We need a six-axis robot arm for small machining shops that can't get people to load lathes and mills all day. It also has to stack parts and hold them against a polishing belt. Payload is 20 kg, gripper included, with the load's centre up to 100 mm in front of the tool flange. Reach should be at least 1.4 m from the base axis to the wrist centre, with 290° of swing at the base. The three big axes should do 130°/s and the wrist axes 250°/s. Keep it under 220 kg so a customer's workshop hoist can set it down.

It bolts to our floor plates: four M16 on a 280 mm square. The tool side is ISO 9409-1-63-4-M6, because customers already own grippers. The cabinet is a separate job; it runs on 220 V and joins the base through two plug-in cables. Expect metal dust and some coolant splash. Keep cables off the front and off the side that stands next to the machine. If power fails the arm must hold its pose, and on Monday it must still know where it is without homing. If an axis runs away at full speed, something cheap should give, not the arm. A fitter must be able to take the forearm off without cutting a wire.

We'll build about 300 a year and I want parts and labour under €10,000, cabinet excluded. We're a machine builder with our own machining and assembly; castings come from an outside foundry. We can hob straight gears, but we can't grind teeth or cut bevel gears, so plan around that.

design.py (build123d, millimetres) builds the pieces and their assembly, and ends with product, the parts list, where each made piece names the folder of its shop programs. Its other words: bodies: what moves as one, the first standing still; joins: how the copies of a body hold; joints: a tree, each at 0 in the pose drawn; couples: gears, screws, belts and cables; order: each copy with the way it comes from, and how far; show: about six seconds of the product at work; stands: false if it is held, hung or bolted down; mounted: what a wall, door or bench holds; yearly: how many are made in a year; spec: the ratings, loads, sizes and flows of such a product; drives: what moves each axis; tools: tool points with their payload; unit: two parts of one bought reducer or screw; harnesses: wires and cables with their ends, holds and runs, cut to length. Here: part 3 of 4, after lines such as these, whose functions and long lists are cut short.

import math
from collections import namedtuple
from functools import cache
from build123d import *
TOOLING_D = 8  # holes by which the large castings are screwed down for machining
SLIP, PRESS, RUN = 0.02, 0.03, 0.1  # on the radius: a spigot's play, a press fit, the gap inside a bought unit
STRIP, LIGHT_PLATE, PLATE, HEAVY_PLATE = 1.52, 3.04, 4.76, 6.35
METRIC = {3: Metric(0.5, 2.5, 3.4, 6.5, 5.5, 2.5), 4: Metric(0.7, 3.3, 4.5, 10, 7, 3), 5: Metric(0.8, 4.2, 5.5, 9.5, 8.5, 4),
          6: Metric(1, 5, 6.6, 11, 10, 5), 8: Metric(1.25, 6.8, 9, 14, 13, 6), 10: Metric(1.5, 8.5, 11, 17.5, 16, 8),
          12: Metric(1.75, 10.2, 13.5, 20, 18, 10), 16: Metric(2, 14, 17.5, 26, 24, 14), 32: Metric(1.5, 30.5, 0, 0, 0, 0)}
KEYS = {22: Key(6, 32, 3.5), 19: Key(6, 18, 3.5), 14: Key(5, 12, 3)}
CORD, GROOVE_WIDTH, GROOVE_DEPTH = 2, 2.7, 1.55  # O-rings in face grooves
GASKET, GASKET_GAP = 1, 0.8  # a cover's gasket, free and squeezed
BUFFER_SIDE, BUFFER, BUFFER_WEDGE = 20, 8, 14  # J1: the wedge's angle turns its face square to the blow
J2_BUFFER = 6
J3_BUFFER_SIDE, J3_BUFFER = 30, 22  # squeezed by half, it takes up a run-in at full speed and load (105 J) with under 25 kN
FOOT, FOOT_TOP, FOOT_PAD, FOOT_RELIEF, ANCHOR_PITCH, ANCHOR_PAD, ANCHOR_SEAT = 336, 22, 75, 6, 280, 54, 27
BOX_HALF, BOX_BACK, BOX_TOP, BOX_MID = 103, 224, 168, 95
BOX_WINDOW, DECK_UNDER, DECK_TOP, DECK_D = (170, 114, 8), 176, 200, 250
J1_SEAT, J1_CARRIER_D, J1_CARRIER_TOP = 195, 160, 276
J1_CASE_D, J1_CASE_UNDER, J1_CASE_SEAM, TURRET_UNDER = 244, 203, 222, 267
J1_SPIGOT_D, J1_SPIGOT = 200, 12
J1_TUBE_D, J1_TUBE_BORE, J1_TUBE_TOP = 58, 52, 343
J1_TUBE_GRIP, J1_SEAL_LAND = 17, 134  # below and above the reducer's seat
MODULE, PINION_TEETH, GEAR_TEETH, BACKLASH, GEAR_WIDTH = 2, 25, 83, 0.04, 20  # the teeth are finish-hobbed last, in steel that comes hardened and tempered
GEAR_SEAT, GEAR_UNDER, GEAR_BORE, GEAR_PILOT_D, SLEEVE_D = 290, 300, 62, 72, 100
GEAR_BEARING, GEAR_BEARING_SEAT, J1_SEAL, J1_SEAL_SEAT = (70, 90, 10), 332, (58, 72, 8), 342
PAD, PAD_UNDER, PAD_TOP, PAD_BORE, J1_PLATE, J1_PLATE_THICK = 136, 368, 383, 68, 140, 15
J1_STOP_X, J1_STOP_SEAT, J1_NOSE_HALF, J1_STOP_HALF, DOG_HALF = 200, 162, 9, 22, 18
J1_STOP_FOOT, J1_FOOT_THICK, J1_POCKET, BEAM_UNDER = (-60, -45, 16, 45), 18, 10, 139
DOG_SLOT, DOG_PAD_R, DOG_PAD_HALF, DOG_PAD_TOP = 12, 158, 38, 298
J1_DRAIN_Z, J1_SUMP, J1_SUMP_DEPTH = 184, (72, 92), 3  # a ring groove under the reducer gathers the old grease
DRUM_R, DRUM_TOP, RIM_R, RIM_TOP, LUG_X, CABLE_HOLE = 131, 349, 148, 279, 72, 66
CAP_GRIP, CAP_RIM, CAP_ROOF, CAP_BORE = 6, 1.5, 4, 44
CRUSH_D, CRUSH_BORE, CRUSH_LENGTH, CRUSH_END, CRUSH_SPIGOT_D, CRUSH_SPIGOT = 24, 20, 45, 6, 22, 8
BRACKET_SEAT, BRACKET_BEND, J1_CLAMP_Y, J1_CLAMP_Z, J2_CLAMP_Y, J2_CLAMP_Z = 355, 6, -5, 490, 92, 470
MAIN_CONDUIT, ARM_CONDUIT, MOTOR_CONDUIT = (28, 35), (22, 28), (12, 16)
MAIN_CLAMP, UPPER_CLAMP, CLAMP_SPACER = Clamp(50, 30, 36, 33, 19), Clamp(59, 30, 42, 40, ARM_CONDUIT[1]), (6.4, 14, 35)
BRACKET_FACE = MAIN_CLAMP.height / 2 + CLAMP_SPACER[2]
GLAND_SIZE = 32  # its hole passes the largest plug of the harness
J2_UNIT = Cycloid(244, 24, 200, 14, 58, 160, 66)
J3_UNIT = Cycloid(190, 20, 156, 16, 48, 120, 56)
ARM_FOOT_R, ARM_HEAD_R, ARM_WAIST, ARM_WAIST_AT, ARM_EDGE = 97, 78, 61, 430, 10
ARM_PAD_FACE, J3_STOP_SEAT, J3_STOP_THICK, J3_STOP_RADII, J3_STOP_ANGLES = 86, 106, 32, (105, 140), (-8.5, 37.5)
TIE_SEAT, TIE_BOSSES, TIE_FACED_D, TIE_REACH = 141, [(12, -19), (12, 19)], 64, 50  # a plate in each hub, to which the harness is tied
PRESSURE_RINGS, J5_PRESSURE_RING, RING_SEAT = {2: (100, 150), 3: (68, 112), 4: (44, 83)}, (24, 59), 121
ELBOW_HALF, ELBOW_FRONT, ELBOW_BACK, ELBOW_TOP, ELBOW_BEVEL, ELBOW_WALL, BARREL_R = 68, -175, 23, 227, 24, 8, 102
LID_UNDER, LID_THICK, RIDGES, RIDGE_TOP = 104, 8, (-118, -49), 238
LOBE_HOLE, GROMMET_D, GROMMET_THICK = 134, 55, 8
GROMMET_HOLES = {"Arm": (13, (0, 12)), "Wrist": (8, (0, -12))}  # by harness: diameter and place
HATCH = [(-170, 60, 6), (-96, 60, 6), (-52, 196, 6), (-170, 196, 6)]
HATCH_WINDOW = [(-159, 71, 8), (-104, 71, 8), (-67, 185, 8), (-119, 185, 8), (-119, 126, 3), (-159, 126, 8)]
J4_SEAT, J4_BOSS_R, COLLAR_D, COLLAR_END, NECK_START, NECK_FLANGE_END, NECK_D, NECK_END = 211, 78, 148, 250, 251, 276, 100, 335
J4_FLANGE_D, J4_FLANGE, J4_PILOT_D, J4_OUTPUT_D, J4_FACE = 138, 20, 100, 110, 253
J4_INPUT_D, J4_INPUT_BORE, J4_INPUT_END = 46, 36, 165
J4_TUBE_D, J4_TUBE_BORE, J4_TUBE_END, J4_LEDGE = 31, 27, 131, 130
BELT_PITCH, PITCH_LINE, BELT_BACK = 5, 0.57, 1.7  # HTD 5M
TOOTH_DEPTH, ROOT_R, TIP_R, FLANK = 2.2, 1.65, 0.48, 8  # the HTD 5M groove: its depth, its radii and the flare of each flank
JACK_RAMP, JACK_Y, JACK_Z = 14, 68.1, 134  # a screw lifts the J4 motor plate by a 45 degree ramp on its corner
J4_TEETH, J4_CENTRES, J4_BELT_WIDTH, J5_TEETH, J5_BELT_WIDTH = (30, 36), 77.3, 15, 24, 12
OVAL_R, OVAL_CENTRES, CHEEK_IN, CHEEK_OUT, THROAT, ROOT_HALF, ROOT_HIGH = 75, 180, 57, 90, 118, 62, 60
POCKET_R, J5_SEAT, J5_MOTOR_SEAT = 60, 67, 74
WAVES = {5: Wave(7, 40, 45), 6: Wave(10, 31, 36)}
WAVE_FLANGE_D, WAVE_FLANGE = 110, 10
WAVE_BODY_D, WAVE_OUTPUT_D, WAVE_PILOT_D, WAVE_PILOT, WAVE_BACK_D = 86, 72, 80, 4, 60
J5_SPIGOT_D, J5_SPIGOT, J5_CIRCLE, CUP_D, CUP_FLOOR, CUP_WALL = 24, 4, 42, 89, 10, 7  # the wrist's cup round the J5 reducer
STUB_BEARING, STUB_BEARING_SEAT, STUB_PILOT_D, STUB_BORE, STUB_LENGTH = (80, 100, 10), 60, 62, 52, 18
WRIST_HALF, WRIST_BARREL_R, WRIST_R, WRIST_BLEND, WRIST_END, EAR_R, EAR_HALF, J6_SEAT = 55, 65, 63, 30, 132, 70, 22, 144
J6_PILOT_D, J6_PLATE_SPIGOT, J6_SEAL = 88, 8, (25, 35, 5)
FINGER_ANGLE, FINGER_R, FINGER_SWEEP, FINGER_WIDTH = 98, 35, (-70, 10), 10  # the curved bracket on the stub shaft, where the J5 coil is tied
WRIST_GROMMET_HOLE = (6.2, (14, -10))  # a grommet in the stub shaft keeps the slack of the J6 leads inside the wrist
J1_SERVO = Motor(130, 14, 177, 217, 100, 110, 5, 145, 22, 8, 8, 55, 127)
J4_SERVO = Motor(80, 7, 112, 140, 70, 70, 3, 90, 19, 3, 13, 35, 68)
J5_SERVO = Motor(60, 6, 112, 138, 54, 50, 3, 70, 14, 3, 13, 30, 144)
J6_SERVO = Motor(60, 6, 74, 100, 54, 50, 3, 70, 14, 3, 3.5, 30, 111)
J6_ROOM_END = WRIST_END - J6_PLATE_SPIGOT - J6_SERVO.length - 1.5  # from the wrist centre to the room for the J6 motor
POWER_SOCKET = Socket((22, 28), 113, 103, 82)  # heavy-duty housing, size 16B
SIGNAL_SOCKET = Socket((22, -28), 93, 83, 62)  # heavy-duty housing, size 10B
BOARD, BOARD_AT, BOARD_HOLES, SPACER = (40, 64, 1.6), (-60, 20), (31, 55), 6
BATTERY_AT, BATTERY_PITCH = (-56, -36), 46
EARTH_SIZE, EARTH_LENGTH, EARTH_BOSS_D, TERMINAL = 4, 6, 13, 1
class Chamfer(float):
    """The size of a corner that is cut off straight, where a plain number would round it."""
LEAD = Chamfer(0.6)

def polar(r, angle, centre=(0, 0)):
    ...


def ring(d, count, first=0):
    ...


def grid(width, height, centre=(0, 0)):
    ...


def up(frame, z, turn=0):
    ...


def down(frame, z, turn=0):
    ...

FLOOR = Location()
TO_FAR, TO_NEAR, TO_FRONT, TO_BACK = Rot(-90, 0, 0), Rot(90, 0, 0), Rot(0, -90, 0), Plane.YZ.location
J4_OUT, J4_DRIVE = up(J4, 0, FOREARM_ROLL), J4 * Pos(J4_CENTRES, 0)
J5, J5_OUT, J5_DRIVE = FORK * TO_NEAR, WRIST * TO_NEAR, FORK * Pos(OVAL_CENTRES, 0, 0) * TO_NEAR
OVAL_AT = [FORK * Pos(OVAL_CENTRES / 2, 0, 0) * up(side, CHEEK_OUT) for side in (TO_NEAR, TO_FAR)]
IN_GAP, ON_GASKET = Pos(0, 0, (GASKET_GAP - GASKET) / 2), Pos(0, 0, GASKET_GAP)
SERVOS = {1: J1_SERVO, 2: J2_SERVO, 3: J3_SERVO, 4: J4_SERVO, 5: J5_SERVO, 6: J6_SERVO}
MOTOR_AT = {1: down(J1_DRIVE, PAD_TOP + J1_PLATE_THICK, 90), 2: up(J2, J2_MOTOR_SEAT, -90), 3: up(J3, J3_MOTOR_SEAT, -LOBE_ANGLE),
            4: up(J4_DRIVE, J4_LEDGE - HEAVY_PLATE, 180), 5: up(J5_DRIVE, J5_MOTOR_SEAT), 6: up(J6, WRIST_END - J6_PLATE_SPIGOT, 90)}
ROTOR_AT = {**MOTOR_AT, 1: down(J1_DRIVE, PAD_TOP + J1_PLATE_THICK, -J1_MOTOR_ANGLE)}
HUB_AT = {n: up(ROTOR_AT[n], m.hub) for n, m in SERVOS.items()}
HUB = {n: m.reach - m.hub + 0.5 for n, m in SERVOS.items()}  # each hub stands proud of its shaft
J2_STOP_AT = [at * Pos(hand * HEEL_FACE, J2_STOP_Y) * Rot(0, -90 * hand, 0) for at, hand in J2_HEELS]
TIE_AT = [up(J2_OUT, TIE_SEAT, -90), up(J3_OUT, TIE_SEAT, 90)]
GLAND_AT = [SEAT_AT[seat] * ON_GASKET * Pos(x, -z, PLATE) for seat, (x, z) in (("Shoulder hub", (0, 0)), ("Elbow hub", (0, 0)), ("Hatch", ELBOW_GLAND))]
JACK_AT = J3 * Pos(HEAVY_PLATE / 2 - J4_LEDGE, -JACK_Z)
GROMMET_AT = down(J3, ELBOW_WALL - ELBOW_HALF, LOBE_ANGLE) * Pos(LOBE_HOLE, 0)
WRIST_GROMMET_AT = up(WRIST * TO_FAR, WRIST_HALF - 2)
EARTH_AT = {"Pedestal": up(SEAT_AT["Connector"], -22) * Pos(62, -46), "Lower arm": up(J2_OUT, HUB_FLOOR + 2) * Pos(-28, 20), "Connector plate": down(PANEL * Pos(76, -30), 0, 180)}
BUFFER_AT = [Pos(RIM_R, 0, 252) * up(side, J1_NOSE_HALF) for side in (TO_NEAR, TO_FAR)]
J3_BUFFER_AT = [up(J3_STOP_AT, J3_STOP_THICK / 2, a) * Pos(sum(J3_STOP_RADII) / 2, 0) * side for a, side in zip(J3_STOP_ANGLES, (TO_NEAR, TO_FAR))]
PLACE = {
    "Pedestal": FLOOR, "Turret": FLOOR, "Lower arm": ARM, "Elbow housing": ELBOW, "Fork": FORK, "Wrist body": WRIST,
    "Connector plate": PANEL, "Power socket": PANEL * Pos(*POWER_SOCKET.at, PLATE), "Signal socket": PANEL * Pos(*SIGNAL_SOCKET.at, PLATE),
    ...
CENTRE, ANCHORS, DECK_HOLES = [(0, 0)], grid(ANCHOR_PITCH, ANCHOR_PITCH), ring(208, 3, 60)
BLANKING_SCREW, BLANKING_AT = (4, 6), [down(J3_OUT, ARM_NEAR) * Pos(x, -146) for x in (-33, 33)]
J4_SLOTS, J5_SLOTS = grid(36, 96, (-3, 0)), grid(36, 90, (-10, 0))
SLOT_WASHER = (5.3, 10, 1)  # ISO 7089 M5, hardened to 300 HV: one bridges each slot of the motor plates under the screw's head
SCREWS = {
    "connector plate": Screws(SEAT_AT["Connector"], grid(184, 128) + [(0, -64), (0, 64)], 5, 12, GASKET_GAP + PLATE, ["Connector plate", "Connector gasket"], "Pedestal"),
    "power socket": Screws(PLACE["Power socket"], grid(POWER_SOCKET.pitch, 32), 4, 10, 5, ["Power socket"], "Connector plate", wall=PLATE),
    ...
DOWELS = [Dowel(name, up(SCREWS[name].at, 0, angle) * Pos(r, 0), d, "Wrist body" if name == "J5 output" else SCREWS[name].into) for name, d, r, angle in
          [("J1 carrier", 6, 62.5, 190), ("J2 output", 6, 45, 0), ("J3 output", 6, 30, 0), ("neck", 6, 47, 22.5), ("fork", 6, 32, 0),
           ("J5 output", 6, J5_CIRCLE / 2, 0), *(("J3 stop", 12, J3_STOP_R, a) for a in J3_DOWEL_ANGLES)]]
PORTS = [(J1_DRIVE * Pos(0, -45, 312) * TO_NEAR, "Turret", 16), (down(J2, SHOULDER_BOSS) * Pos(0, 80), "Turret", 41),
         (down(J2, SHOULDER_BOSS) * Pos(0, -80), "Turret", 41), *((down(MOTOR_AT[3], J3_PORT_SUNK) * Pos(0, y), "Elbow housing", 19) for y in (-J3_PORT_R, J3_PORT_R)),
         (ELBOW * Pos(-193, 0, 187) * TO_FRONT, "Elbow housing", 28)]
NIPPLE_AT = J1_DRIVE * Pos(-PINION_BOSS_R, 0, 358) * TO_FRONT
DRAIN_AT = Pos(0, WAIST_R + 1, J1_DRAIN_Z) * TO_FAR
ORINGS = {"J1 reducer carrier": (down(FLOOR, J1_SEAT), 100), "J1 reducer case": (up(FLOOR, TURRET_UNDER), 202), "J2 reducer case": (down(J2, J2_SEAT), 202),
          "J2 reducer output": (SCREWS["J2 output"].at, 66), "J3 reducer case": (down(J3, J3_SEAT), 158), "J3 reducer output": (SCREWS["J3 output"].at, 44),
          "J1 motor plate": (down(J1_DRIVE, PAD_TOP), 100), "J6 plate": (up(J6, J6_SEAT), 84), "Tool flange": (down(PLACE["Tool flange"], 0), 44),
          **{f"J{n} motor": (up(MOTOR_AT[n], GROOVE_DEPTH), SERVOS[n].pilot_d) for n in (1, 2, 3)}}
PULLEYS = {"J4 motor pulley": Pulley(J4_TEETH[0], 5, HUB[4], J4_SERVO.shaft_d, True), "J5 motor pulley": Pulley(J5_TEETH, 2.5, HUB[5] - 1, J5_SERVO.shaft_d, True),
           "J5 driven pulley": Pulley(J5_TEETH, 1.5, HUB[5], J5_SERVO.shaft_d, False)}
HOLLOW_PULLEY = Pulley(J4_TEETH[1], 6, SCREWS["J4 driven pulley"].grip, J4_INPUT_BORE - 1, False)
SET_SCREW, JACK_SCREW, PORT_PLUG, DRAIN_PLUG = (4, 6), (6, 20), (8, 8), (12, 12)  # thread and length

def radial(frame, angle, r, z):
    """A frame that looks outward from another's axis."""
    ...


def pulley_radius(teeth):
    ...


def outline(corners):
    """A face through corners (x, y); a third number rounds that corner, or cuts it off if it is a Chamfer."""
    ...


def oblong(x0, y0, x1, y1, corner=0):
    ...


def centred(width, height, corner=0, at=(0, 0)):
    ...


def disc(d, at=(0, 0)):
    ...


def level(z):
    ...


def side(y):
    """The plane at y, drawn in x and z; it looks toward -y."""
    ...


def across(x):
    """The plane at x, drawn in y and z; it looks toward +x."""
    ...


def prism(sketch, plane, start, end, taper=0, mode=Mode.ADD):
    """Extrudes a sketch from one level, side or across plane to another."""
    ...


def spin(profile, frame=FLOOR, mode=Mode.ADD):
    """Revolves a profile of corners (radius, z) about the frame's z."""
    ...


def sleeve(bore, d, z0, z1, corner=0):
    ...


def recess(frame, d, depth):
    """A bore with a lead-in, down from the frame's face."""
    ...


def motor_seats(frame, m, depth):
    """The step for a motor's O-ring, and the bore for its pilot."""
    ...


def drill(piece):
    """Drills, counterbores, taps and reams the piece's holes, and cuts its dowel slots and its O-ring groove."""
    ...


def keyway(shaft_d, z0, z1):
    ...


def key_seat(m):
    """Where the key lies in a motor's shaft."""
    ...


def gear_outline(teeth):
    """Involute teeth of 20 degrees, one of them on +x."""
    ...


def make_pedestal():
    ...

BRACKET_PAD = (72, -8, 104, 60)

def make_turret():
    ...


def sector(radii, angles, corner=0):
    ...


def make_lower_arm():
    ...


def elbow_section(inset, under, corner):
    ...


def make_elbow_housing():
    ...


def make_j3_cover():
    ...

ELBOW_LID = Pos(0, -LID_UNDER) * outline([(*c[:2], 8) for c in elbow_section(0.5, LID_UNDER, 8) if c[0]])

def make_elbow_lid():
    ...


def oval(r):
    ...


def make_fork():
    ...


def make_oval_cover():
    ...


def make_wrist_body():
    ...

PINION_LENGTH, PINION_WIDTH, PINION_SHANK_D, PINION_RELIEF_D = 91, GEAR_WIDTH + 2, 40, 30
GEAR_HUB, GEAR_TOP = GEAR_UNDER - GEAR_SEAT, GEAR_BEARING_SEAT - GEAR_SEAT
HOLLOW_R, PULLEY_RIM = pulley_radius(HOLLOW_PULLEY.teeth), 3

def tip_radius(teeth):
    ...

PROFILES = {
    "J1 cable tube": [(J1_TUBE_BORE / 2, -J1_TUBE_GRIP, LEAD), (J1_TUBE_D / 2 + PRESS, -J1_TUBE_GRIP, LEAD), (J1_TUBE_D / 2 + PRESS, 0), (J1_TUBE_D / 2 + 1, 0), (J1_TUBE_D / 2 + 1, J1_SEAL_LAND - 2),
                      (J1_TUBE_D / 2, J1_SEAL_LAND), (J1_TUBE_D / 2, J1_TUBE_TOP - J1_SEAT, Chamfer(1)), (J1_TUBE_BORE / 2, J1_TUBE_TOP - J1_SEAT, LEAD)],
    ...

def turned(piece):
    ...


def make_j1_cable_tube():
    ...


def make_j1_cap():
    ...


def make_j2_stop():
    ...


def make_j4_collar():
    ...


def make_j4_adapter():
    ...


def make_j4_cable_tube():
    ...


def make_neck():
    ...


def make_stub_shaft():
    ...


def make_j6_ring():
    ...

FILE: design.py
def make_tool_flange():
    return turned("Tool flange")


def gear(piece, teeth, bore, z0, z1):
    root = tip_radius(teeth) - 2.5 * MODULE
    spin([(min(r, root), *rest) for r, *rest in PROFILES[piece]])
    prism(gear_outline(teeth) - disc(bore + 4), level, z0, z1)


def make_centre_gear():
    with BuildPart() as part:
        gear("Centre gear", GEAR_TEETH, GEAR_BORE, GEAR_HUB, GEAR_HUB + GEAR_WIDTH)
        drill("Centre gear")
    return part.part


def make_j1_pinion():
    with BuildPart() as part:
        gear("J1 pinion", PINION_TEETH, PINION_RELIEF_D, PINION_LENGTH - PINION_WIDTH, PINION_LENGTH)
        keyway(J1_SERVO.shaft_d, 0, HUB[1])
    return part.part


def pulley_outline(teeth):
    """HTD 5M grooves, one of them on +x: a round root, flared flanks and rounded tips."""
    r, flare = pulley_radius(teeth), math.radians(FLANK)
    apex = r - TOOTH_DEPTH + ROOT_R - ROOT_R / math.sin(flare)
    mouth = FLANK - math.degrees(math.asin(apex * math.sin(flare) / r))
    return outline([(*polar(radius, 360 * k / teeth + a), corner) for k in range(teeth) for radius, a, corner in ((r, -mouth, TIP_R), (apex, 0, ROOT_R), (r, mouth, TIP_R))])


def make_j4_driven_pulley():
    p = HOLLOW_PULLEY
    with BuildPart() as part:
        spin(PROFILES["J4 driven pulley"])
        prism(disc(4 * HOLLOW_R) - pulley_outline(p.teeth), level, p.start, p.end, mode=Mode.SUBTRACT)
        drill("J4 driven pulley")
    return part.part


# ---------------------------------------------------------------- milled pieces
J1_STOP_TOP, J1_NOSE, J1_NOSE_TOP, J1_STOP_FRONT = 58, (-63, -20), 100, -38
J1_STOP_PLAN = outline([(J1_NOSE[0], -J1_NOSE_HALF), (J1_STOP_FRONT, -J1_NOSE_HALF, 10.5), (J1_STOP_FRONT, -J1_STOP_HALF, 2), (J1_STOP_HALF, -J1_STOP_HALF, 2),
                        (J1_STOP_HALF, J1_STOP_HALF, 2), (J1_STOP_FRONT, J1_STOP_HALF, 2), (J1_STOP_FRONT, J1_NOSE_HALF, 10.5), (J1_NOSE[0], J1_NOSE_HALF)])
DOG_X, DOG_Z = (-54, -34, RIM_R - DOG_PAD_R, RIM_R - DOG_PAD_R - 1.5, 20), (-16, -12, DOG_SLOT, 6, 16)
J1_FOOT_PLAN = oblong(*(v - math.copysign(SLIP, v) for v in J1_STOP_FOOT), 8)
J1_PLATE_PLAN, J1_PLATE_SPIGOT = centred(J1_PLATE, J1_PLATE, 5), 4
J1_PLATE_SEATS = [*motor_seats(up(FLOOR, J1_PLATE_THICK), J1_SERVO, 6), (up(FLOOR, J1_PLATE_THICK - 6), 58, 14)]
J6_PLATE_THICK = J6_SEAT - WRIST_END
J6_SEAL_SEAT = J6_PLATE_THICK - WAVES[6].back - 0.5 - J6_SEAL[2]

J6_PLATE_SEATS = [(up(FLOOR, J6_PLATE_THICK), WAVE_PILOT_D, WAVE_PILOT), (up(FLOOR, J6_PLATE_THICK - WAVE_PILOT), WAVE_BACK_D + 1, WAVES[6].back + 0.5 - WAVE_PILOT),
                  (up(FLOOR, J6_SEAL_SEAT + J6_SEAL[2]), *J6_SEAL[1:]),
                  (down(FLOOR, -J6_PLATE_SPIGOT), J6_SERVO.pilot_d, J6_SERVO.pilot + 0.5), (down(FLOOR, J6_SERVO.pilot + 0.5 - J6_PLATE_SPIGOT), J6_SEAL[1] - 4, 3)]


def make_j1_stop():
    """Its soft nose bends from 26 kN, twice what the drive can push. It takes up a run-in at full speed (560 J) within 31 degrees and 40 kN, and is then renewed."""
    with BuildPart() as part:
        extrude(J1_FOOT_PLAN, J1_FOOT_THICK)
        prism(J1_STOP_PLAN, level, J1_FOOT_THICK, J1_STOP_TOP)
        prism(oblong(J1_NOSE[0], -J1_NOSE_HALF, J1_NOSE[1], J1_NOSE_HALF), level, J1_STOP_TOP, J1_NOSE_TOP)
        drill("J1 stop")
    return part.part


def make_j1_dog():
    steps = [(0, 1), (2, 1), (2, 0), (4, 0), (4, 2), (3, 2), (3, 4), (1, 4), (1, 3), (0, 3)]
    with BuildPart() as part:
        prism(outline([(DOG_X[i], DOG_Z[k]) for i, k in steps]), side, -DOG_HALF, DOG_HALF)
        drill("J1 dog")
    return part.part


def make_j3_stop():
    with BuildPart() as part:
        prism(sector(J3_STOP_RADII, J3_STOP_ANGLES, 2), level, 0, J3_STOP_THICK)
        drill("J3 stop")
    return part.part


def spigot(d, length):
    spin([(0, -length), (d / 2 - SLIP, -length, LEAD), (d / 2 - SLIP, 0), (0, 0)])


def make_j1_motor_plate():
    with BuildPart() as part:
        extrude(J1_PLATE_PLAN, J1_PLATE_THICK)
        spigot(PAD_BORE, J1_PLATE_SPIGOT)
        for seat in J1_PLATE_SEATS:
            recess(*seat)
        drill("J1 motor plate")
    return part.part


def j6_plate_plan():
    with BuildSketch() as plan:
        Circle(WRIST_R - 1)
        Rectangle(2 * EAR_R, 2 * WRIST_HALF, mode=Mode.INTERSECT)
        Rectangle(2 * EAR_R, 2 * EAR_HALF)
        fillet([v for v in plan.vertices() if abs(v.X) > WRIST_R + 1], 3)
        fillet([v for v in plan.vertices() if abs(abs(v.Y) - EAR_HALF) < 0.01 and abs(v.X) < WRIST_R], 10)
    return plan.face()


def make_j6_plate():
    with BuildPart() as part:
        prism(j6_plate_plan(), level, 0, J6_PLATE_THICK)
        spigot(J6_PILOT_D, J6_PLATE_SPIGOT)
        for seat in J6_PLATE_SEATS:
            recess(*seat)
        drill("J6 plate")
    return part.part


# ---------------------------------------------------------------- pieces cut from sheet
def sheet(piece, shape, thickness, windows=()):
    with BuildPart() as part:
        extrude(shape, thickness)
        for window in windows:
            extrude(window, thickness, mode=Mode.SUBTRACT)
        drill(piece)
    return part.part


def slots(spots):
    """Slots for M5, by which a belt is tensioned."""
    return [centred(METRIC[5].clear + 5, METRIC[5].clear, METRIC[5].clear / 2, spot) for spot in spots]


def make_connector_plate():
    return sheet("Connector plate", centred(2 * BOX_HALF, BOX_TOP - FOOT_TOP, 6), PLATE, [centred(s.window, 35, 3, s.at) for s in (POWER_SOCKET, SIGNAL_SOCKET)])


def make_shoulder_hub_cover():
    return sheet("Shoulder hub cover", disc(2 * ARM_FOOT_R - 6), PLATE)


def make_elbow_hub_cover():
    return sheet("Elbow hub cover", disc(2 * ARM_HEAD_R - 6), PLATE)


def seen_from_far_side(corners):
    return outline([(x, -z, corner) for x, z, corner in corners])


def make_hatch_cover():
    return sheet("Hatch cover", seen_from_far_side(HATCH), PLATE)


def make_hatch_gasket():
    return sheet("Hatch gasket", seen_from_far_side(HATCH), GASKET, [seen_from_far_side(HATCH_WINDOW)])


def make_connector_gasket():
    return sheet("Connector gasket", centred(2 * BOX_HALF - 4, BOX_TOP - FOOT_TOP - 2, 6), GASKET, [centred(*BOX_WINDOW)])


def make_shoulder_hub_gasket():
    return sheet("Shoulder hub gasket", disc(2 * ARM_FOOT_R - 8), GASKET, [disc(2 * ARM_FOOT_R - 36)])


def make_elbow_hub_gasket():
    return sheet("Elbow hub gasket", disc(2 * ARM_HEAD_R - 8), GASKET, [disc(2 * ARM_HEAD_R - 36)])


def make_lid_gasket():
    return sheet("Lid gasket", ELBOW_LID, GASKET, [Pos(0, -LID_UNDER) * outline([c for c in elbow_section(ELBOW_WALL + 2, LID_UNDER + 7, 5) if c[0]])])


def make_oval_gasket():
    return sheet("Oval gasket", Pos(-OVAL_CENTRES / 2, 0) * oval(OVAL_R - 1), GASKET, [centred(OVAL_CENTRES + 2 * POCKET_R - 4, 2 * POCKET_R, POCKET_R)])


def pressure_ring(n):
    bore, d = PRESSURE_RINGS[n]
    return sheet(f"J{n} pressure ring", disc(d), HEAVY_PLATE, [disc(bore)])


def make_j2_pressure_ring():
    return pressure_ring(2)


def make_j3_pressure_ring():
    return pressure_ring(3)


def make_j4_pressure_ring():
    return pressure_ring(4)


def make_j5_pressure_ring():
    """Its flat clears the J6 motor."""
    bore, d = J5_PRESSURE_RING
    return sheet("J5 pressure ring", disc(d), PLATE, [disc(bore), oblong(-d, -d, -J6_ROOM_END, d)])


def make_j4_motor_plate():
    shape = outline([(-42, -56, Chamfer(JACK_RAMP)), (42, -56, Chamfer(17)), (42, 56, Chamfer(17)), (-42, 56, 3)])
    return sheet("J4 motor plate", shape, HEAVY_PLATE, [disc(J4_SERVO.pilot_d + 0.4), *slots(J4_SLOTS)])


def make_j5_motor_plate():
    shape = outline([(-40, -54, 3), (32, -54, Chamfer(16)), (32, 54, Chamfer(16)), (-40, 54, 3)])
    return sheet("J5 motor plate", shape, PLATE, [disc(J5_SERVO.pilot_d + 0.4), *slots(J5_SLOTS)])


# The harness bracket's foot (x, y), and its upright (y, z), which carries the main clamp in front and the upper one behind
BRACKET_FOOT = (BRACKET_FACE + PLATE + BRACKET_BEND, -31, BRACKET_PAD[2], J2_CLAMP_Y + UPPER_CLAMP.width / 2)
BRACKET_HIGH = J1_CLAMP_Z + MAIN_CLAMP.width / 2 - BRACKET_SEAT
BRACKET_EDGE = [(BRACKET_FOOT[3], BRACKET_HIGH, 6), (BRACKET_FOOT[1], BRACKET_HIGH, 6)]
BRACKET_WINDOW = (-3, 35, 74, 112)


def make_harness_bracket():
    _, near, toe, far = BRACKET_FOOT
    inner, knee = BRACKET_FACE + PLATE, PLATE + BRACKET_BEND + 1
    with BuildPart() as part:
        prism(outline([(toe, 0), (BRACKET_FACE, 0, BRACKET_BEND + PLATE), (BRACKET_FACE, knee), (inner, knee), (inner, PLATE, BRACKET_BEND), (toe, PLATE)]), side, near, far)
        prism(outline([(near, knee), (far, knee), *BRACKET_EDGE]) - oblong(*BRACKET_WINDOW, 8), across, BRACKET_FACE, inner)
        drill("Harness bracket")
    return part.part


def make_wrist_cable_bracket():
    """The tie lies in its two notches."""
    radii = (FINGER_R - FINGER_WIDTH / 2, FINGER_R + FINGER_WIDTH / 2)
    return sheet("Wrist cable bracket", sector(radii, FINGER_SWEEP, 3), STRIP, [disc(4, (r, 0)) for r in radii])


def make_tie_plate():
    """Its tongue reaches out over a hub's screws; the tie lies in the two notches."""
    (x, y), half = TIE_BOSSES[1], 6
    edge = [(x - 7, y + 7, 4), (x + 7, y + 7, 4), (x + 7, half, 4), (TIE_REACH + 7, half, 2)]
    return sheet("Tie plate", outline([*edge, *((u, -v, r) for u, v, r in edge[::-1])]), LIGHT_PLATE, [disc(6, (TIE_REACH, hand * (half + 1))) for hand in (-1, 1)])


def make_battery_board():
    return sheet("Battery board", centred(*BOARD[:2]), BOARD[2], [disc(3.2, spot) for spot in grid(*BOARD_HOLES)])


# ---------------------------------------------------------------- buffers, sawn from polyurethane bar
def make_buffer():
    half = BUFFER_SIDE / 2
    rise = half * math.tan(math.radians(BUFFER_WEDGE))
    with BuildPart() as part:
        prism(outline([(-half, 0), (half, 0), (half, BUFFER + rise), (-half, BUFFER - rise)]), side, -half, half)
    return part.part


def make_j2_buffer():
    with BuildPart() as part:
        extrude(disc(CRUSH_D), J2_BUFFER)
    return part.part


def make_j3_buffer():
    with BuildPart() as part:
        extrude(centred(J3_BUFFER_SIDE, J3_BUFFER_SIDE), J3_BUFFER)
    return part.part


# ---------------------------------------------------------------- bought motors
SOCKET_BOX, POWER_PLUG, ENCODER_PLUG = 22, (27, 20, 20), (16, 11, 13)  # plugs: across, high, to the cable's outlet


def sockets(n):
    """The mouths of a motor's power and encoder sockets, in its own frame: z is the way out, x the row of pins."""
    m = SERVOS[n]
    outward, wall = Plane.YZ.location, m.frame / 2 - 2
    if n < 3:
        return [Pos(wall + SOCKET_BOX, 0, -m.socket) * outward, Pos(m.cap / 2 + 1, 0, 12 - m.length) * outward]
    # J4's lie on its underside by the hatch, J5's on its tail under the far oval cover, J6's on its tail
    at = {3: Pos(wall + 10, 0, -m.socket) * outward, 4: up(Pos(wall + 6, -8), -m.socket, 90), 5: Pos(-8, 0, -m.socket) * outward, 6: down(Pos(12, 0), -m.socket, 90)}[n]
    half = 14 if n == 5 else 9
    return [at * Pos(-half, 0), at * Pos(half, 0)]


def make_motor(n):
    """An AC servo motor with its brake and encoder."""
    m, name = SERVOS[n], f"J{n} motor"
    wall, notch = m.frame / 2 - 2, m.circle / math.sqrt(8) - METRIC[SCREWS[name].size].head / 2 - 2
    with BuildSketch() as stator:
        Rectangle(2 * wall, 2 * wall)
        add([centred(30, 30, 7, spot) for spot in grid(2 * notch + 30, 2 * notch + 30)], mode=Mode.SUBTRACT)
        add([centred(2.5, 3, 0, spot) for f in (0.8, 1.2, 1.6) for spot in grid(f * notch, 2 * wall)], mode=Mode.SUBTRACT)
    with BuildPart() as part:
        prism(centred(m.frame, m.frame, m.frame / 10), level, 0, -m.flange)
        spin([(0, 0), (m.pilot_d / 2 - SLIP, 0), (m.pilot_d / 2 - SLIP, m.pilot, LEAD), (0, m.pilot)])
        prism(stator.sketch, level, -m.flange, -m.body)
        spin([(0, -m.length), (m.cap / 2 - 1.5, -m.length, 2), (m.cap / 2, -m.body), (0, -m.body)], Rot(0, 0, 180))
        if n < 3:
            for a in range(45, 360, 90):  # the end cap's lugs and screws
                prism(Rot(0, 0, a) * oblong(m.cap / 2 - 10, -8, m.cap / 2 + 15.5, 8, 7), level, -m.body, -m.body - 14)
                prism(disc(9, polar(m.cap / 2 + 9, a)), level, -m.body - 14, -m.body - 19)
            for mouth, shape, depth, plug in zip(sockets(n), (centred(46, 44, 4), disc(18)), (SOCKET_BOX, 5), (POWER_PLUG, ENCODER_PLUG)):
                extrude(mouth * shape, -depth)
                extrude(mouth * disc(plug[0] - 4), -8, mode=Mode.SUBTRACT)
        else:
            for mouth in sockets(n):
                extrude(mouth * centred(17, 13), -11)
        spin(sleeve(0, m.shaft_d + 3 + 2 * RUN, -30 - RUN, m.pilot), mode=Mode.SUBTRACT)
        drill(name)
    return part.part


def keyed_end(m):
    key = KEYS[m.shaft_d]
    spin([(0, 0), (m.shaft_d / 2 + 1.5, 0), (m.shaft_d / 2 + 1.5, m.shoulder), (m.shaft_d / 2 - 0.005, m.shoulder), (m.shaft_d / 2 - 0.005, m.reach, LEAD), (0, m.reach)])
    extrude(key_seat(m) * centred(key.length, key.width, key.width / 2), key.width, mode=Mode.SUBTRACT)


def make_motor_shaft(n):
    with BuildPart() as part:
        spin(sleeve(0, SERVOS[n].shaft_d + 3, -30, 0))
        keyed_end(SERVOS[n])
        drill(f"J{n} motor shaft")
    return part.part


@cache
def make_key(shaft_d):
    key = KEYS[shaft_d]
    with BuildPart() as part:
        extrude(centred(key.length, key.width, key.width / 2), key.width)
    return part.part


@cache
def make_angled_plug(size):
    # Drawn without the length of its coupling nut and cable gland
    across_d, high, outlet = size
    with BuildPart() as part:
        spin([(0, -8), (across_d / 2 - 2, -8), (across_d / 2 - 2, 0), (across_d / 2, 0), (across_d / 2, high, 1.5), (0, high)])
        spin(sleeve(0, 0.7 * high, 0, outlet), Pos(0, 0, high / 2) * TO_BACK)
    return part.part


# ---------------------------------------------------------------- bought reducers: their teeth, rollers and seals are not drawn
J1_RACE, WAVE_RACE = 235, 12


def race(d, z, mode=Mode.ADD):
    """A bearing's balls or rollers, drawn as a collar that runs in a groove."""
    play = RUN * (mode == Mode.SUBTRACT)
    spin(sleeve(d - 2, d + 4 + 2 * play, z - 3 - play, z + 3 + play), mode=mode)


def make_j1_reducer_case():
    with BuildPart() as part:
        under, bore = J1_CASE_UNDER - TURRET_UNDER, J1_CARRIER_D / 2 + RUN
        seam = [(J1_CASE_D / 2 - deep * LEAD, J1_CASE_SEAM - TURRET_UNDER + rise * LEAD) for deep, rise in ((0, -1), (1, 0), (0, 1))]
        spin([(bore, under), (J1_CASE_D / 2, under, LEAD), *seam, (J1_CASE_D / 2, 0), (J1_SPIGOT_D / 2 - SLIP, 0), (J1_SPIGOT_D / 2 - SLIP, J1_SPIGOT, LEAD), (bore, J1_SPIGOT)])
        race(J1_CARRIER_D, J1_RACE - TURRET_UNDER, Mode.SUBTRACT)
        drill("J1 reducer case")
    return part.part


def make_j1_reducer_carrier():
    with BuildPart() as part:
        top = J1_CARRIER_TOP - J1_SEAT
        spin([(GEAR_BORE / 2, 0), (J1_CARRIER_D / 2 - SLIP, 0, LEAD), (J1_CARRIER_D / 2 - SLIP, top), (SLEEVE_D / 2 + RUN, top), (SLEEVE_D / 2 + RUN, 45), (GEAR_BORE / 2, 45)])
        race(J1_CARRIER_D, J1_RACE - J1_SEAT)
        for a in (90, 210, 330):  # the grease's ways past the crankshafts
            loft([level(0) * disc(8, polar(sum(J1_SUMP) / 4, a)), level(top) * disc(8, polar(68, a))], mode=Mode.SUBTRACT)
        drill("J1 reducer carrier")
    return part.part


def make_j1_reducer_input():
    with BuildPart() as part:
        under = J1_SEAT + 45 + RUN - GEAR_SEAT
        spin([(GEAR_BORE / 2, under), (SLEEVE_D / 2, under), (SLEEVE_D / 2, 0), (GEAR_PILOT_D / 2 - SLIP, 0), (GEAR_PILOT_D / 2 - SLIP, 3.5, LEAD), (GEAR_BORE / 2, 3.5)])
        drill("J1 reducer input")
    return part.part


INPUT_GEAR_D = 38


def make_cycloid_case(n, unit):
    with BuildPart() as part:
        bore, r = unit.output_d / 2 + RUN, unit.spigot_d / 2 - SLIP
        spin([(bore, -unit.spigot), (r, -unit.spigot, LEAD), (r, 0), (unit.flange_d / 2, 0, LEAD), (unit.flange_d / 2, unit.flange, LEAD),
              (r, unit.flange), (r, unit.body, LEAD), (bore, unit.body)])
        race(unit.output_d, unit.flange, Mode.SUBTRACT)
        drill(f"J{n} reducer case")
    return part.part


def make_cycloid_output(n, unit):
    with BuildPart() as part:
        spin(sleeve(INPUT_GEAR_D + 2 * RUN, unit.output_d - 2 * SLIP, 1 - unit.spigot, unit.face, LEAD))
        race(unit.output_d, unit.flange)
        drill(f"J{n} reducer output")
    return part.part


def input_hub(n, d, nose_d=0):
    """A reducer's input gear or wave generator, keyed and screwed against the end of the motor's shaft."""
    m = SERVOS[n]
    deep = m.reach - m.hub
    with BuildPart() as part:
        end = deep + SCREWS[f"J{n} input"].grip
        mouth = [(nose_d / 2, 0.5, LEAD), (nose_d / 2, 22), (d / 2, 22, LEAD)] if nose_d else [(d / 2, 0.5, LEAD)]
        spin([(0, deep), (m.shaft_d / 2, deep), (m.shaft_d / 2, 0.5, LEAD), *mouth, (d / 2, end, LEAD), (0, end)])
        keyway(m.shaft_d, 0, deep)
        drill(f"J{n} reducer input")
    return part.part


def make_j4_reducer_case():
    with BuildPart() as part:
        spin([(J4_INPUT_D / 2 + RUN, -12), (J4_PILOT_D / 2 - SLIP, -12, LEAD), (J4_PILOT_D / 2 - SLIP, 0), (J4_FLANGE_D / 2 - SLIP, 0), (J4_FLANGE_D / 2 - SLIP, J4_FLANGE, LEAD),
              (J4_OUTPUT_D / 2 + RUN, J4_FLANGE), (J4_OUTPUT_D / 2 + RUN, 4), (J4_INPUT_D / 2 + RUN, 4)])
        race(J4_OUTPUT_D, WAVE_RACE, Mode.SUBTRACT)
        drill("J4 reducer case")
    return part.part


def make_j4_reducer_output():
    with BuildPart() as part:
        back = J4_SEAT + 4 + RUN - J4_FACE
        spin([(J4_INPUT_D / 2 + RUN, back), (J4_OUTPUT_D / 2 - SLIP, back), (J4_OUTPUT_D / 2 - SLIP, 0, LEAD), (J4_INPUT_BORE / 2, 0), (J4_INPUT_BORE / 2, -12), (J4_INPUT_D / 2 + RUN, -12)])
        race(J4_OUTPUT_D, J4_SEAT + WAVE_RACE - J4_FACE)
        drill("J4 reducer output")
    return part.part


def make_j4_reducer_input():
    with BuildPart() as part:
        spin(sleeve(J4_INPUT_BORE, J4_INPUT_D - 2 * SLIP, 0, J4_FACE - J4_INPUT_END - 12 - RUN, Chamfer(0.5)))
        drill("J4 reducer input")
    return part.part


WAVE_CAM_D, WAVE_JOURNAL_D, WAVE_END_WALL, WAVE_ROLLERS = 38, 26, 14, 15


def make_wave_case(n):
    unit, pilot = WAVES[n], 0.5 - WAVE_PILOT
    with BuildPart() as part:
        spin([(WAVE_JOURNAL_D / 2 + RUN, -unit.back), (WAVE_BACK_D / 2, -unit.back, LEAD), (WAVE_BACK_D / 2, pilot), (WAVE_PILOT_D / 2 - SLIP, pilot, LEAD), (WAVE_PILOT_D / 2 - SLIP, 0),
              (WAVE_FLANGE_D / 2, 0), (WAVE_FLANGE_D / 2, WAVE_FLANGE), (WAVE_BODY_D / 2 - SLIP, WAVE_FLANGE), (WAVE_BODY_D / 2 - SLIP, unit.body, LEAD),
              (WAVE_OUTPUT_D / 2 + RUN, unit.body), (WAVE_OUTPUT_D / 2 + RUN, 5), (WAVE_JOURNAL_D / 2 + RUN, 5)])
        race(WAVE_OUTPUT_D, unit.face - WAVE_ROLLERS, Mode.SUBTRACT)
        drill(f"J{n} reducer case")
    return part.part


def make_wave_output(n):
    """J5's is shut and has a spigot; J6's has a hole for the screw of its wave generator."""
    face, r = WAVES[n].face, J5_SPIGOT_D / 2 - SLIP / 2
    middle = [(r, face), (r, face + J5_SPIGOT, LEAD), (0, face + J5_SPIGOT)] if n == 5 else [(5, face)]
    with BuildPart() as part:
        spin([(WAVE_CAM_D / 2 + RUN, 5 + RUN), (WAVE_OUTPUT_D / 2 - SLIP, 5 + RUN), (WAVE_OUTPUT_D / 2 - SLIP, face, LEAD), *middle,
              (middle[-1][0], face - WAVE_END_WALL), (WAVE_CAM_D / 2 + RUN, face - WAVE_END_WALL)])
        race(WAVE_OUTPUT_D, face - WAVE_ROLLERS)
        drill(f"J{n} reducer output")
    return part.part


def make_j5_reducer_input():
    flange = J5_SEAT + WAVE_FLANGE - J5_MOTOR_SEAT
    with BuildPart() as part:
        spin(sleeve(0, WAVE_CAM_D, flange - WAVES[5].face + WAVE_END_WALL + RUN, flange - 5 - RUN))
        spin(sleeve(0, WAVE_JOURNAL_D, flange - 6, flange + WAVES[5].back))
        keyed_end(J5_SERVO)
        drill("J5 reducer input")
    return part.part


# ---------------------------------------------------------------- other bought parts
def make_pulley(piece):
    """A catalogue pulley with a finished bore, a keyway and two set screws."""
    p = PULLEYS[piece]
    with BuildPart() as part:
        spin(sleeve(0, p.bore + 10, 0, p.start))
        prism(pulley_outline(p.teeth), level, p.start, p.end)
        for z in (p.start - 1, p.end) if p.flanged else ():
            spin(sleeve(0, 2 * round(pulley_radius(p.teeth) + PULLEY_RIM), z, z + 1))
        recess(down(FLOOR, 0), p.bore, p.end + 1)
        keyway(p.bore, 0, p.end + 1)
        drill(piece)
    return part.part


def make_belt(teeth, centres, width):
    """From the motor's pulley at the origin to the driven one toward -x."""
    # Only its back is drawn, without the teeth
    small, large = (pulley_radius(t) for t in teeth)
    wrap = math.degrees(math.acos((large - small) / centres))
    with BuildPart() as part:
        for grow, mode in ((BELT_BACK, Mode.ADD), (0, Mode.SUBTRACT)):
            with BuildSketch():
                with BuildLine():
                    first = CenterArc((0, 0), small + grow, -wrap, 2 * wrap)
                    second = CenterArc((-centres, 0), large + grow, wrap, 360 - 2 * wrap)
                    Line(first @ 1, second @ 0)
                    Line(second @ 1, first @ 0)
                make_face()
            extrude(amount=width / 2, both=True, mode=mode)
    return part.part


@cache
def make_plain_ring(bore, d, width):
    with BuildPart() as part:
        spin(sleeve(bore, d, 0, width, Chamfer(0.5) if d > 30 else 0))
    return part.part


def make_inner_ring(bearing):
    bore, _, width = bearing
    with BuildPart() as part:
        add(make_plain_ring(bore, bore + 7, width))
        race(bore + 7, width / 2)
    return part.part


def make_outer_ring(bearing):
    bore, d, width = bearing
    with BuildPart() as part:
        add(make_plain_ring(bore + 7 + RUN, d, width))
        race(bore + 7, width / 2, Mode.SUBTRACT)
    return part.part


@cache
def make_o_ring(bore):
    with BuildPart() as part:
        Torus((bore + CORD) / 2, CORD / 2)
    return part.part


def hexagon(flats):
    return outline(ring(flats / math.cos(math.radians(30)), 6))


@cache
def make_cap_screw(size, length):
    m = METRIC[size]
    with BuildPart() as part:
        spin([(0, -length), (size / 2, -length, Chamfer(min(0.12 * size, 0.6))), (size / 2, 0), (m.head / 2, 0), (m.head / 2, size, Chamfer(0.09 * size)), (0, size)])
        prism(hexagon(m.key), level, 0.45 * size, size, mode=Mode.SUBTRACT)
    return part.part


@cache
def make_dowel(d):
    with BuildPart() as part:
        spin(sleeve(0, d, 0, 2 * d, Chamfer(d / 10)))
    return part.part


@cache
def make_set_screw(size, length):
    with BuildPart() as part:
        spin([(0, -length), (size / 2, -length, Chamfer(min(0.12 * size, 0.6))), (size / 2, 0), (0, 0)])
        prism(hexagon(size / 2), level, 0, -0.39 * length, mode=Mode.SUBTRACT)
    return part.part


@cache
def make_bush(bore, d, head_d, length):
    """A push-in bush, or without a bore a blanking plug; z = 0 under its head."""
    with BuildPart() as part:
        spin([(bore / 2, -length, bore and 1), (d / 2, -length, LEAD), (d / 2, 0), (head_d / 2, 0), (head_d / 2, 1.5, 0.5), (bore / 2, 1.5, bore and 3)])
    return part.part


def make_grease_nipple():
    with BuildPart() as part:
        spin([(0, -6), (4, -6, LEAD), (4, 4), (2.4, 8), (3.25, 11), (2, 14), (0, 14)])
        extrude(hexagon(11), 4)
    return part.part


GLAND_THREAD, GLAND_HIGH, GLAND_FLATS = 7, 26, 41


@cache
def make_gland():
    # Its two halves, which close round the conduit and its sealing ring, are one piece here
    r = GLAND_SIZE / 2
    with BuildPart() as part:
        spin([(0, -GLAND_THREAD), (r, -GLAND_THREAD, LEAD), (r, 0), (GLAND_FLATS / 2 - 1, 0), (GLAND_FLATS / 2 - 1, GLAND_HIGH, 3), (0, GLAND_HIGH)])
        extrude(hexagon(GLAND_FLATS), 8)
        prism(disc(ARM_CONDUIT[1]), level, 4, GLAND_HIGH, mode=Mode.SUBTRACT)
        prism(disc(GLAND_SIZE - 6), level, -GLAND_THREAD, GLAND_HIGH, mode=Mode.SUBTRACT)
    return part.part


def make_grommet(d, openings):
    # It is slit to each hole, and has a lip on both sides of the wall
    with BuildPart() as part:
        spin(sleeve(0, d, 0, GROMMET_THICK, LEAD))
        for opening in openings:
            extrude(disc(*opening), GROMMET_THICK, mode=Mode.SUBTRACT)
    return part.part


def make_clamp(piece, c):
    # Its two ribbed halves, which the screws draw together, are one block here
    with BuildPart() as part:
        extrude(centred(c.length, c.width, 2), c.height)
        prism(disc(c.bore, (0, c.height / 2)), side, -c.width, c.width, mode=Mode.SUBTRACT)
        drill(piece)
    return part.part


INSERT_BACK = 12


def make_socket(piece, s):
    # Drawn without its locking lever and gasket
    with BuildPart() as part:
        extrude(centred(s.length, 43, 4), 5)
        extrude(centred(s.window + 10, 43, 4), 25)
        extrude(centred(s.window - 2, 33, 3), 25, mode=Mode.SUBTRACT)
        add(make_insert(s), mode=Mode.SUBTRACT)
        drill(piece)
    return part.part


def make_insert(s):
    with BuildPart() as part:
        prism(centred(s.window - 2, 33, 3), level, -INSERT_BACK, 18)
        prism(centred(s.window + 4, 26), level, 8, 11)
    return part.part


CELL_D, CELL_LENGTH, CLIP_WALL = 26.2, 50, 3  # IEC size C


def make_battery_clip():
    with BuildPart() as part:
        extrude(disc(CELL_D + 2 * CLIP_WALL), 36)
        extrude(centred(BATTERY_PITCH + 8, 10, 4), SCREWS["battery"].grip)
        for opening in (disc(CELL_D), centred(8, 2 * CELL_D)):
            prism(opening, level, CLIP_WALL, CELL_LENGTH, mode=Mode.SUBTRACT)
        drill("Battery clip")
    return part.part


# ---------------------------------------------------------------- assembly
def screws(size, length):
    return [up(s.at * Pos(*spot), s.grip) * make_cap_screw(size, length) for s in SCREWS.values() if (s.size, s.length) == (size, length) for spot in s.spots]


def seats_of(name):
    return [SCREWS[name].at * Pos(*spot) for spot in SCREWS[name].spots]


def o_rings(bore):
    return [up(at, -GROOVE_DEPTH / 2) * make_o_ring(bore) for at, size in ORINGS.values() if size == bore]


def dowels(d):
    return [up(pin.at, -d) * make_dowel(d) for pin in DOWELS if pin.d == d]


def numbered(pieces):
    """Names of copies, counted as the assembly counts them."""
    return [f"{piece}-{pieces[:k + 1].count(piece)}" for k, piece in enumerate(pieces)]


SCREW_COPIES = list(zip([name for name, s in SCREWS.items() for _ in s.spots], numbered([f"Screw M{s.size}x{s.length}" for s in SCREWS.values() for _ in s.spots])))
ORING_COPIES = dict(zip(ORINGS, numbered([f"O-ring {bore}" for _, bore in ORINGS.values()])))
DOWEL_COPIES = list(zip(DOWELS, numbered([f"Dowel {pin.d}" for pin in DOWELS])))
EARTH_COPIES = dict(zip(EARTH_AT, numbered(["Earth screw"] * len(EARTH_AT))))
WASHERS = [(name, up(at, SCREWS[name].grip - SLOT_WASHER[2])) for name in ("J4 motor plate", "J5 motor plate") for at in seats_of(name)]
WASHER_COPIES = list(zip([name for name, _ in WASHERS], numbered(["Washer M5"] * len(WASHERS))))
# Of each pulley's set screws, one bears on the key and one on the shaft
SET_SCREWS = [(name, radial(PLACE[name], a, tip + SET_SCREW[1], (p.start + p.end) / 2)) for name, p in PULLEYS.items()
              for a, tip in ((0, p.bore / 2 + KEYS[p.bore].width - KEYS[p.bore].sunk), (90, p.bore / 2))]

if __name__ == "__main__":
    buffer, j2_buffer, j3_buffer, j2_stop = make_buffer(), make_j2_buffer(), make_j3_buffer(), make_j2_stop()
    tie_plate, oval_cover, oval_gasket = make_tie_plate(), make_oval_cover(), make_oval_gasket()
    assembly = Compound(children=[
        PLACE["Pedestal"] * make_pedestal(),  # Pedestal-1
        PLACE["Connector plate"] * make_connector_plate(),  # Connector plate-1
        PLACE["Connector gasket"] * make_connector_gasket(),  # Connector gasket-1
        PLACE["Power socket"] * make_socket("Power socket", POWER_SOCKET),  # Power socket-1
        PLACE["Power socket"] * make_insert(POWER_SOCKET),  # Power insert-1
        PLACE["Signal socket"] * make_socket("Signal socket", SIGNAL_SOCKET),  # Signal socket-1
        PLACE["Signal socket"] * make_insert(SIGNAL_SOCKET),  # Signal insert-1
        *[up(at, TERMINAL) * make_cap_screw(EARTH_SIZE, EARTH_LENGTH) for at in EARTH_AT.values()],  # Earth screw
        PLACE["Battery board"] * make_battery_board(),  # Battery board-1
        *[at * make_plain_ring(3.2, 6, SPACER) for at in seats_of("board") + seats_of("wrist bracket")],  # Spacer
        PLACE["Battery clip"] * make_battery_clip(),  # Battery clip-1
        up(PLACE["Battery clip"], CLIP_WALL) * make_plain_ring(0, CELL_D, CELL_LENGTH),  # Battery pack-1
        PLACE["J1 stop"] * make_j1_stop(),  # J1 stop-1
        PLACE["J1 cable tube"] * make_j1_cable_tube(),  # J1 cable tube-1
        *[at * make_bush(J1_TUBE_BORE - 6, J1_TUBE_BORE, J1_TUBE_D - 1, 8) for at in (up(FLOOR, J1_TUBE_TOP), down(FLOOR, J1_SEAT - J1_TUBE_GRIP))],  # J1 cable bush

        *[Pos(*spot, DECK_TOP) * make_bush(0, TOOLING_D, TOOLING_D + 4, 7) for spot in DECK_HOLES],  # Deck plug
        PLACE["J1 cap"] * make_j1_cap(),  # J1 cap-1
        up(PLACE["J1 cap"], CAP_RIM) * make_bush(MAIN_CONDUIT[1], CAP_BORE, CAP_BORE + 8, CAP_ROOF + 1),  # Conduit grommet-1
        PLACE["J1 reducer carrier"] * make_j1_reducer_carrier(),  # J1 reducer carrier-1
        PLACE["J1 reducer case"] * make_j1_reducer_case(),  # J1 reducer case-1
        PLACE["J1 reducer input"] * make_j1_reducer_input(),  # J1 reducer input-1
        PLACE["Centre gear"] * make_centre_gear(),  # Centre gear-1
        down(FLOOR, GEAR_BEARING_SEAT) * make_inner_ring(GEAR_BEARING),  # Gear bearing inner ring-1
        down(FLOOR, GEAR_BEARING_SEAT) * make_outer_ring(GEAR_BEARING),  # Gear bearing outer ring-1
        down(FLOOR, J1_SEAL_SEAT) * make_plain_ring(*J1_SEAL),  # J1 lip seal-1
        PLACE["Turret"] * make_turret(),  # Turret-1
        PLACE["J1 dog"] * make_j1_dog(),  # J1 dog-1
        PLACE["J1 motor plate"] * make_j1_motor_plate(),  # J1 motor plate-1
        MOTOR_AT[1] * make_motor(1),  # J1 motor-1
        ROTOR_AT[1] * make_motor_shaft(1),  # J1 motor shaft-1
        PLACE["J1 pinion"] * make_j1_pinion(),  # J1 pinion-1
        PLACE["Pinion washer"] * make_plain_ring(METRIC[6].clear, 28, 3),  # Pinion washer-1
        NIPPLE_AT * make_grease_nipple(),  # Grease nipple-1
        PLACE["Harness bracket"] * make_harness_bracket(),  # Harness bracket-1
        PLACE["Main clamp"] * make_clamp("Main clamp", MAIN_CLAMP),  # Main clamp-1
        *[at * make_plain_ring(*CLAMP_SPACER) for at in seats_of("main clamp")],  # Clamp spacer
        PLACE["Upper clamp"] * make_clamp("Upper clamp", UPPER_CLAMP),  # Upper clamp-1
        MOTOR_AT[2] * make_motor(2),  # J2 motor-1
        ROTOR_AT[2] * make_motor_shaft(2),  # J2 motor shaft-1
        *[MOTOR_AT[n] * sockets(n)[0] * make_angled_plug(POWER_PLUG) for n in (1, 2)],  # Motor plug
        *[MOTOR_AT[n] * sockets(n)[1] * make_angled_plug(ENCODER_PLUG) for n in (1, 2)],  # Encoder plug
        PLACE["J2 reducer case"] * make_cycloid_case(2, J2_UNIT),  # J2 reducer case-1
        PLACE["J2 reducer output"] * make_cycloid_output(2, J2_UNIT),  # J2 reducer output-1
        PLACE["J2 reducer input"] * input_hub(2, INPUT_GEAR_D),  # J2 reducer input-1
        *[at * j2_stop for at in J2_STOP_AT],  # J2 stop
        PLACE["Lower arm"] * make_lower_arm(),  # Lower arm-1
        PLACE["J2 pressure ring"] * make_j2_pressure_ring(),  # J2 pressure ring-1
        PLACE["J3 pressure ring"] * make_j3_pressure_ring(),  # J3 pressure ring-1
        *[at * tie_plate for at in TIE_AT],  # Tie plate
        PLACE["Shoulder hub gasket"] * make_shoulder_hub_gasket(),  # Shoulder hub gasket-1
        PLACE["Elbow hub gasket"] * make_elbow_hub_gasket(),  # Elbow hub gasket-1
        PLACE["Shoulder hub cover"] * make_shoulder_hub_cover(),  # Shoulder hub cover-1
        PLACE["Elbow hub cover"] * make_elbow_hub_cover(),  # Elbow hub cover-1
        PLACE["J3 stop"] * make_j3_stop(),  # J3 stop-1
        *[at * make_cap_screw(*BLANKING_SCREW) for at in BLANKING_AT],  # Blanking screw
        PLACE["Elbow housing"] * make_elbow_housing(),  # Elbow housing-1
        PLACE["J3 cover"] * make_j3_cover(),  # J3 cover-1
        PLACE["Elbow lid"] * make_elbow_lid(),  # Elbow lid-1
        PLACE["Lid gasket"] * make_lid_gasket(),  # Lid gasket-1
        PLACE["Hatch cover"] * make_hatch_cover(),  # Hatch cover-1
        PLACE["Hatch gasket"] * make_hatch_gasket(),  # Hatch gasket-1
        GROMMET_AT * make_grommet(GROMMET_D, GROMMET_HOLES.values()),  # Grommet-1
        MOTOR_AT[3] * make_motor(3),  # J3 motor-1
        ROTOR_AT[3] * make_motor_shaft(3),  # J3 motor shaft-1
        PLACE["J3 reducer case"] * make_cycloid_case(3, J3_UNIT),  # J3 reducer case-1
        PLACE["J3 reducer output"] * make_cycloid_output(3, J3_UNIT),  # J3 reducer output-1
        PLACE["J3 reducer input"] * input_hub(3, INPUT_GEAR_D),  # J3 reducer input-1
        MOTOR_AT[4] * make_motor(4),  # J4 motor-1
        ROTOR_AT[4] * make_motor_shaft(4),  # J4 motor shaft-1
        PLACE["J4 motor plate"] * make_j4_motor_plate(),  # J4 motor plate-1
        up(JACK_AT, JACK_Y) * make_set_screw(*JACK_SCREW),  # Jack screw-1
        PLACE["J4 motor pulley"] * make_pulley("J4 motor pulley"),  # J4 motor pulley-1
        PLACE["J4 driven pulley"] * make_j4_driven_pulley(),  # J4 driven pulley-1
        up(J4_DRIVE, J4_LEDGE + 20.5) * make_belt(J4_TEETH, J4_CENTRES, J4_BELT_WIDTH),  # J4 belt-1
        PLACE["J4 reducer case"] * make_j4_reducer_case(),  # J4 reducer case-1
        PLACE["J4 reducer output"] * make_j4_reducer_output(),  # J4 reducer output-1
        PLACE["J4 reducer input"] * make_j4_reducer_input(),  # J4 reducer input-1
        PLACE["J4 collar"] * make_j4_collar(),  # J4 collar-1
        PLACE["J4 adapter"] * make_j4_adapter(),  # J4 adapter-1
        PLACE["J4 cable tube"] * make_j4_cable_tube(),  # J4 cable tube-1
        down(J4_OUT, J4_TUBE_END) * make_bush(J4_TUBE_BORE - 4, J4_TUBE_BORE, J4_TUBE_D + 1, 8),  # Cable bush-1
        PLACE["Neck"] * make_neck(),  # Neck-1
        PLACE["Fork"] * make_fork(),  # Fork-1
        PLACE["J4 pressure ring"] * make_j4_pressure_ring(),  # J4 pressure ring-1
        *[at * ON_GASKET * oval_cover for at in OVAL_AT],  # Oval cover
        *[at * IN_GAP * oval_gasket for at in OVAL_AT],  # Oval gasket
        MOTOR_AT[5] * make_motor(5),  # J5 motor-1
        ROTOR_AT[5] * make_motor_shaft(5),  # J5 motor shaft-1
        PLACE["J5 motor plate"] * make_j5_motor_plate(),  # J5 motor plate-1
        PLACE["J5 motor pulley"] * make_pulley("J5 motor pulley"),  # J5 motor pulley-1
        PLACE["J5 driven pulley"] * make_pulley("J5 driven pulley"),  # J5 driven pulley-1
        up(HUB_AT[5], 9.5) * make_belt((J5_TEETH, J5_TEETH), OVAL_CENTRES, J5_BELT_WIDTH),  # J5 belt-1
        PLACE["J5 reducer case"] * make_wave_case(5),  # J5 reducer case-1
        PLACE["J5 reducer output"] * make_wave_output(5),  # J5 reducer output-1
        PLACE["J5 reducer input"] * make_j5_reducer_input(),  # J5 reducer input-1
        down(J5, -STUB_BEARING_SEAT) * make_inner_ring(STUB_BEARING),  # Stub bearing inner ring-1
        down(J5, -STUB_BEARING_SEAT) * make_outer_ring(STUB_BEARING),  # Stub bearing outer ring-1
        PLACE["Stub shaft"] * make_stub_shaft(),  # Stub shaft-1
        WRIST_GROMMET_AT * make_grommet(STUB_BORE, [WRIST_GROMMET_HOLE]),  # Wrist grommet-1
        PLACE["Wrist cable bracket"] * make_wrist_cable_bracket(),  # Wrist cable bracket-1
        PLACE["Wrist body"] * make_wrist_body(),  # Wrist body-1
        PLACE["J5 pressure ring"] * make_j5_pressure_ring(),  # J5 pressure ring-1
        PLACE["J6 plate"] * make_j6_plate(),  # J6 plate-1
        up(PLACE["J6 plate"], J6_SEAL_SEAT) * make_plain_ring(*J6_SEAL),  # J6 lip seal-1
        MOTOR_AT[6] * make_motor(6),  # J6 motor-1
        ROTOR_AT[6] * make_motor_shaft(6),  # J6 motor shaft-1
        PLACE["J6 reducer case"] * make_wave_case(6),  # J6 reducer case-1
        PLACE["J6 reducer output"] * make_wave_output(6),  # J6 reducer output-1
        PLACE["J6 reducer input"] * input_hub(6, WAVE_CAM_D, WAVE_JOURNAL_D - 1),  # J6 reducer input-1
        PLACE["J6 ring"] * make_j6_ring(),  # J6 ring-1
        PLACE["Tool flange"] * make_tool_flange(),  # Tool flange-1
        *[ROTOR_AT[n] * key_seat(SERVOS[n]) * make_key(22) for n in (1, 2)],  # Key 6x32
        *[ROTOR_AT[n] * key_seat(SERVOS[n]) * make_key(19) for n in (3, 4)],  # Key 6x18
        *[at * key_seat(m) * make_key(14) for at, m in ((ROTOR_AT[5], J5_SERVO), (ROTOR_AT[6], J6_SERVO), (PLACE["J5 reducer input"], J5_SERVO))],  # Key 5x12
        *[at * buffer for at in BUFFER_AT],  # Buffer
        *[up(at, CRUSH_LENGTH) * j2_buffer for at in J2_STOP_AT],  # J2 buffer
        *[at * j3_buffer for at in J3_BUFFER_AT],  # J3 buffer
        *[at * make_gland() for at in GLAND_AT],  # Gland
        *[at * make_set_screw(*PORT_PLUG) for at, _, _ in PORTS],  # Port plug
        DRAIN_AT * make_set_screw(*DRAIN_PLUG),  # Drain plug-1
        *[at * make_set_screw(*SET_SCREW) for _, at in SET_SCREWS],  # Set screw
        *[at * make_plain_ring(*SLOT_WASHER) for _, at in WASHERS],  # Washer M5
        *dowels(6),  # Dowel 6
        *dowels(12),  # Dowel 12
        *o_rings(44),  # O-ring 44
        *o_rings(66),  # O-ring 66
        *o_rings(84),  # O-ring 84
        *o_rings(95),  # O-ring 95
        *o_rings(100),  # O-ring 100
        *o_rings(110),  # O-ring 110
        *o_rings(158),  # O-ring 158
        *o_rings(202),  # O-ring 202
        *screws(3, 12),  # Screw M3x12
        *screws(3, 30),  # Screw M3x30
        *screws(4, 10),  # Screw M4x10
        *screws(4, 12),  # Screw M4x12
        *screws(4, 16),  # Screw M4x16
        *screws(4, 25),  # Screw M4x25
        *screws(5, 12),  # Screw M5x12
        *screws(5, 16),  # Screw M5x16
        *screws(5, 20),  # Screw M5x20
        *screws(5, 30),  # Screw M5x30
        *screws(5, 40),  # Screw M5x40
        *screws(6, 16),  # Screw M6x16
        *screws(6, 20),  # Screw M6x20
        *screws(6, 25),  # Screw M6x25
        *screws(6, 50),  # Screw M6x50
        *screws(6, 80),  # Screw M6x80
        *screws(8, 25),  # Screw M8x25
        *screws(8, 30),  # Screw M8x30
        *screws(8, 35),  # Screw M8x35
        *screws(8, 40),  # Screw M8x40
        *screws(10, 25),  # Screw M10x25
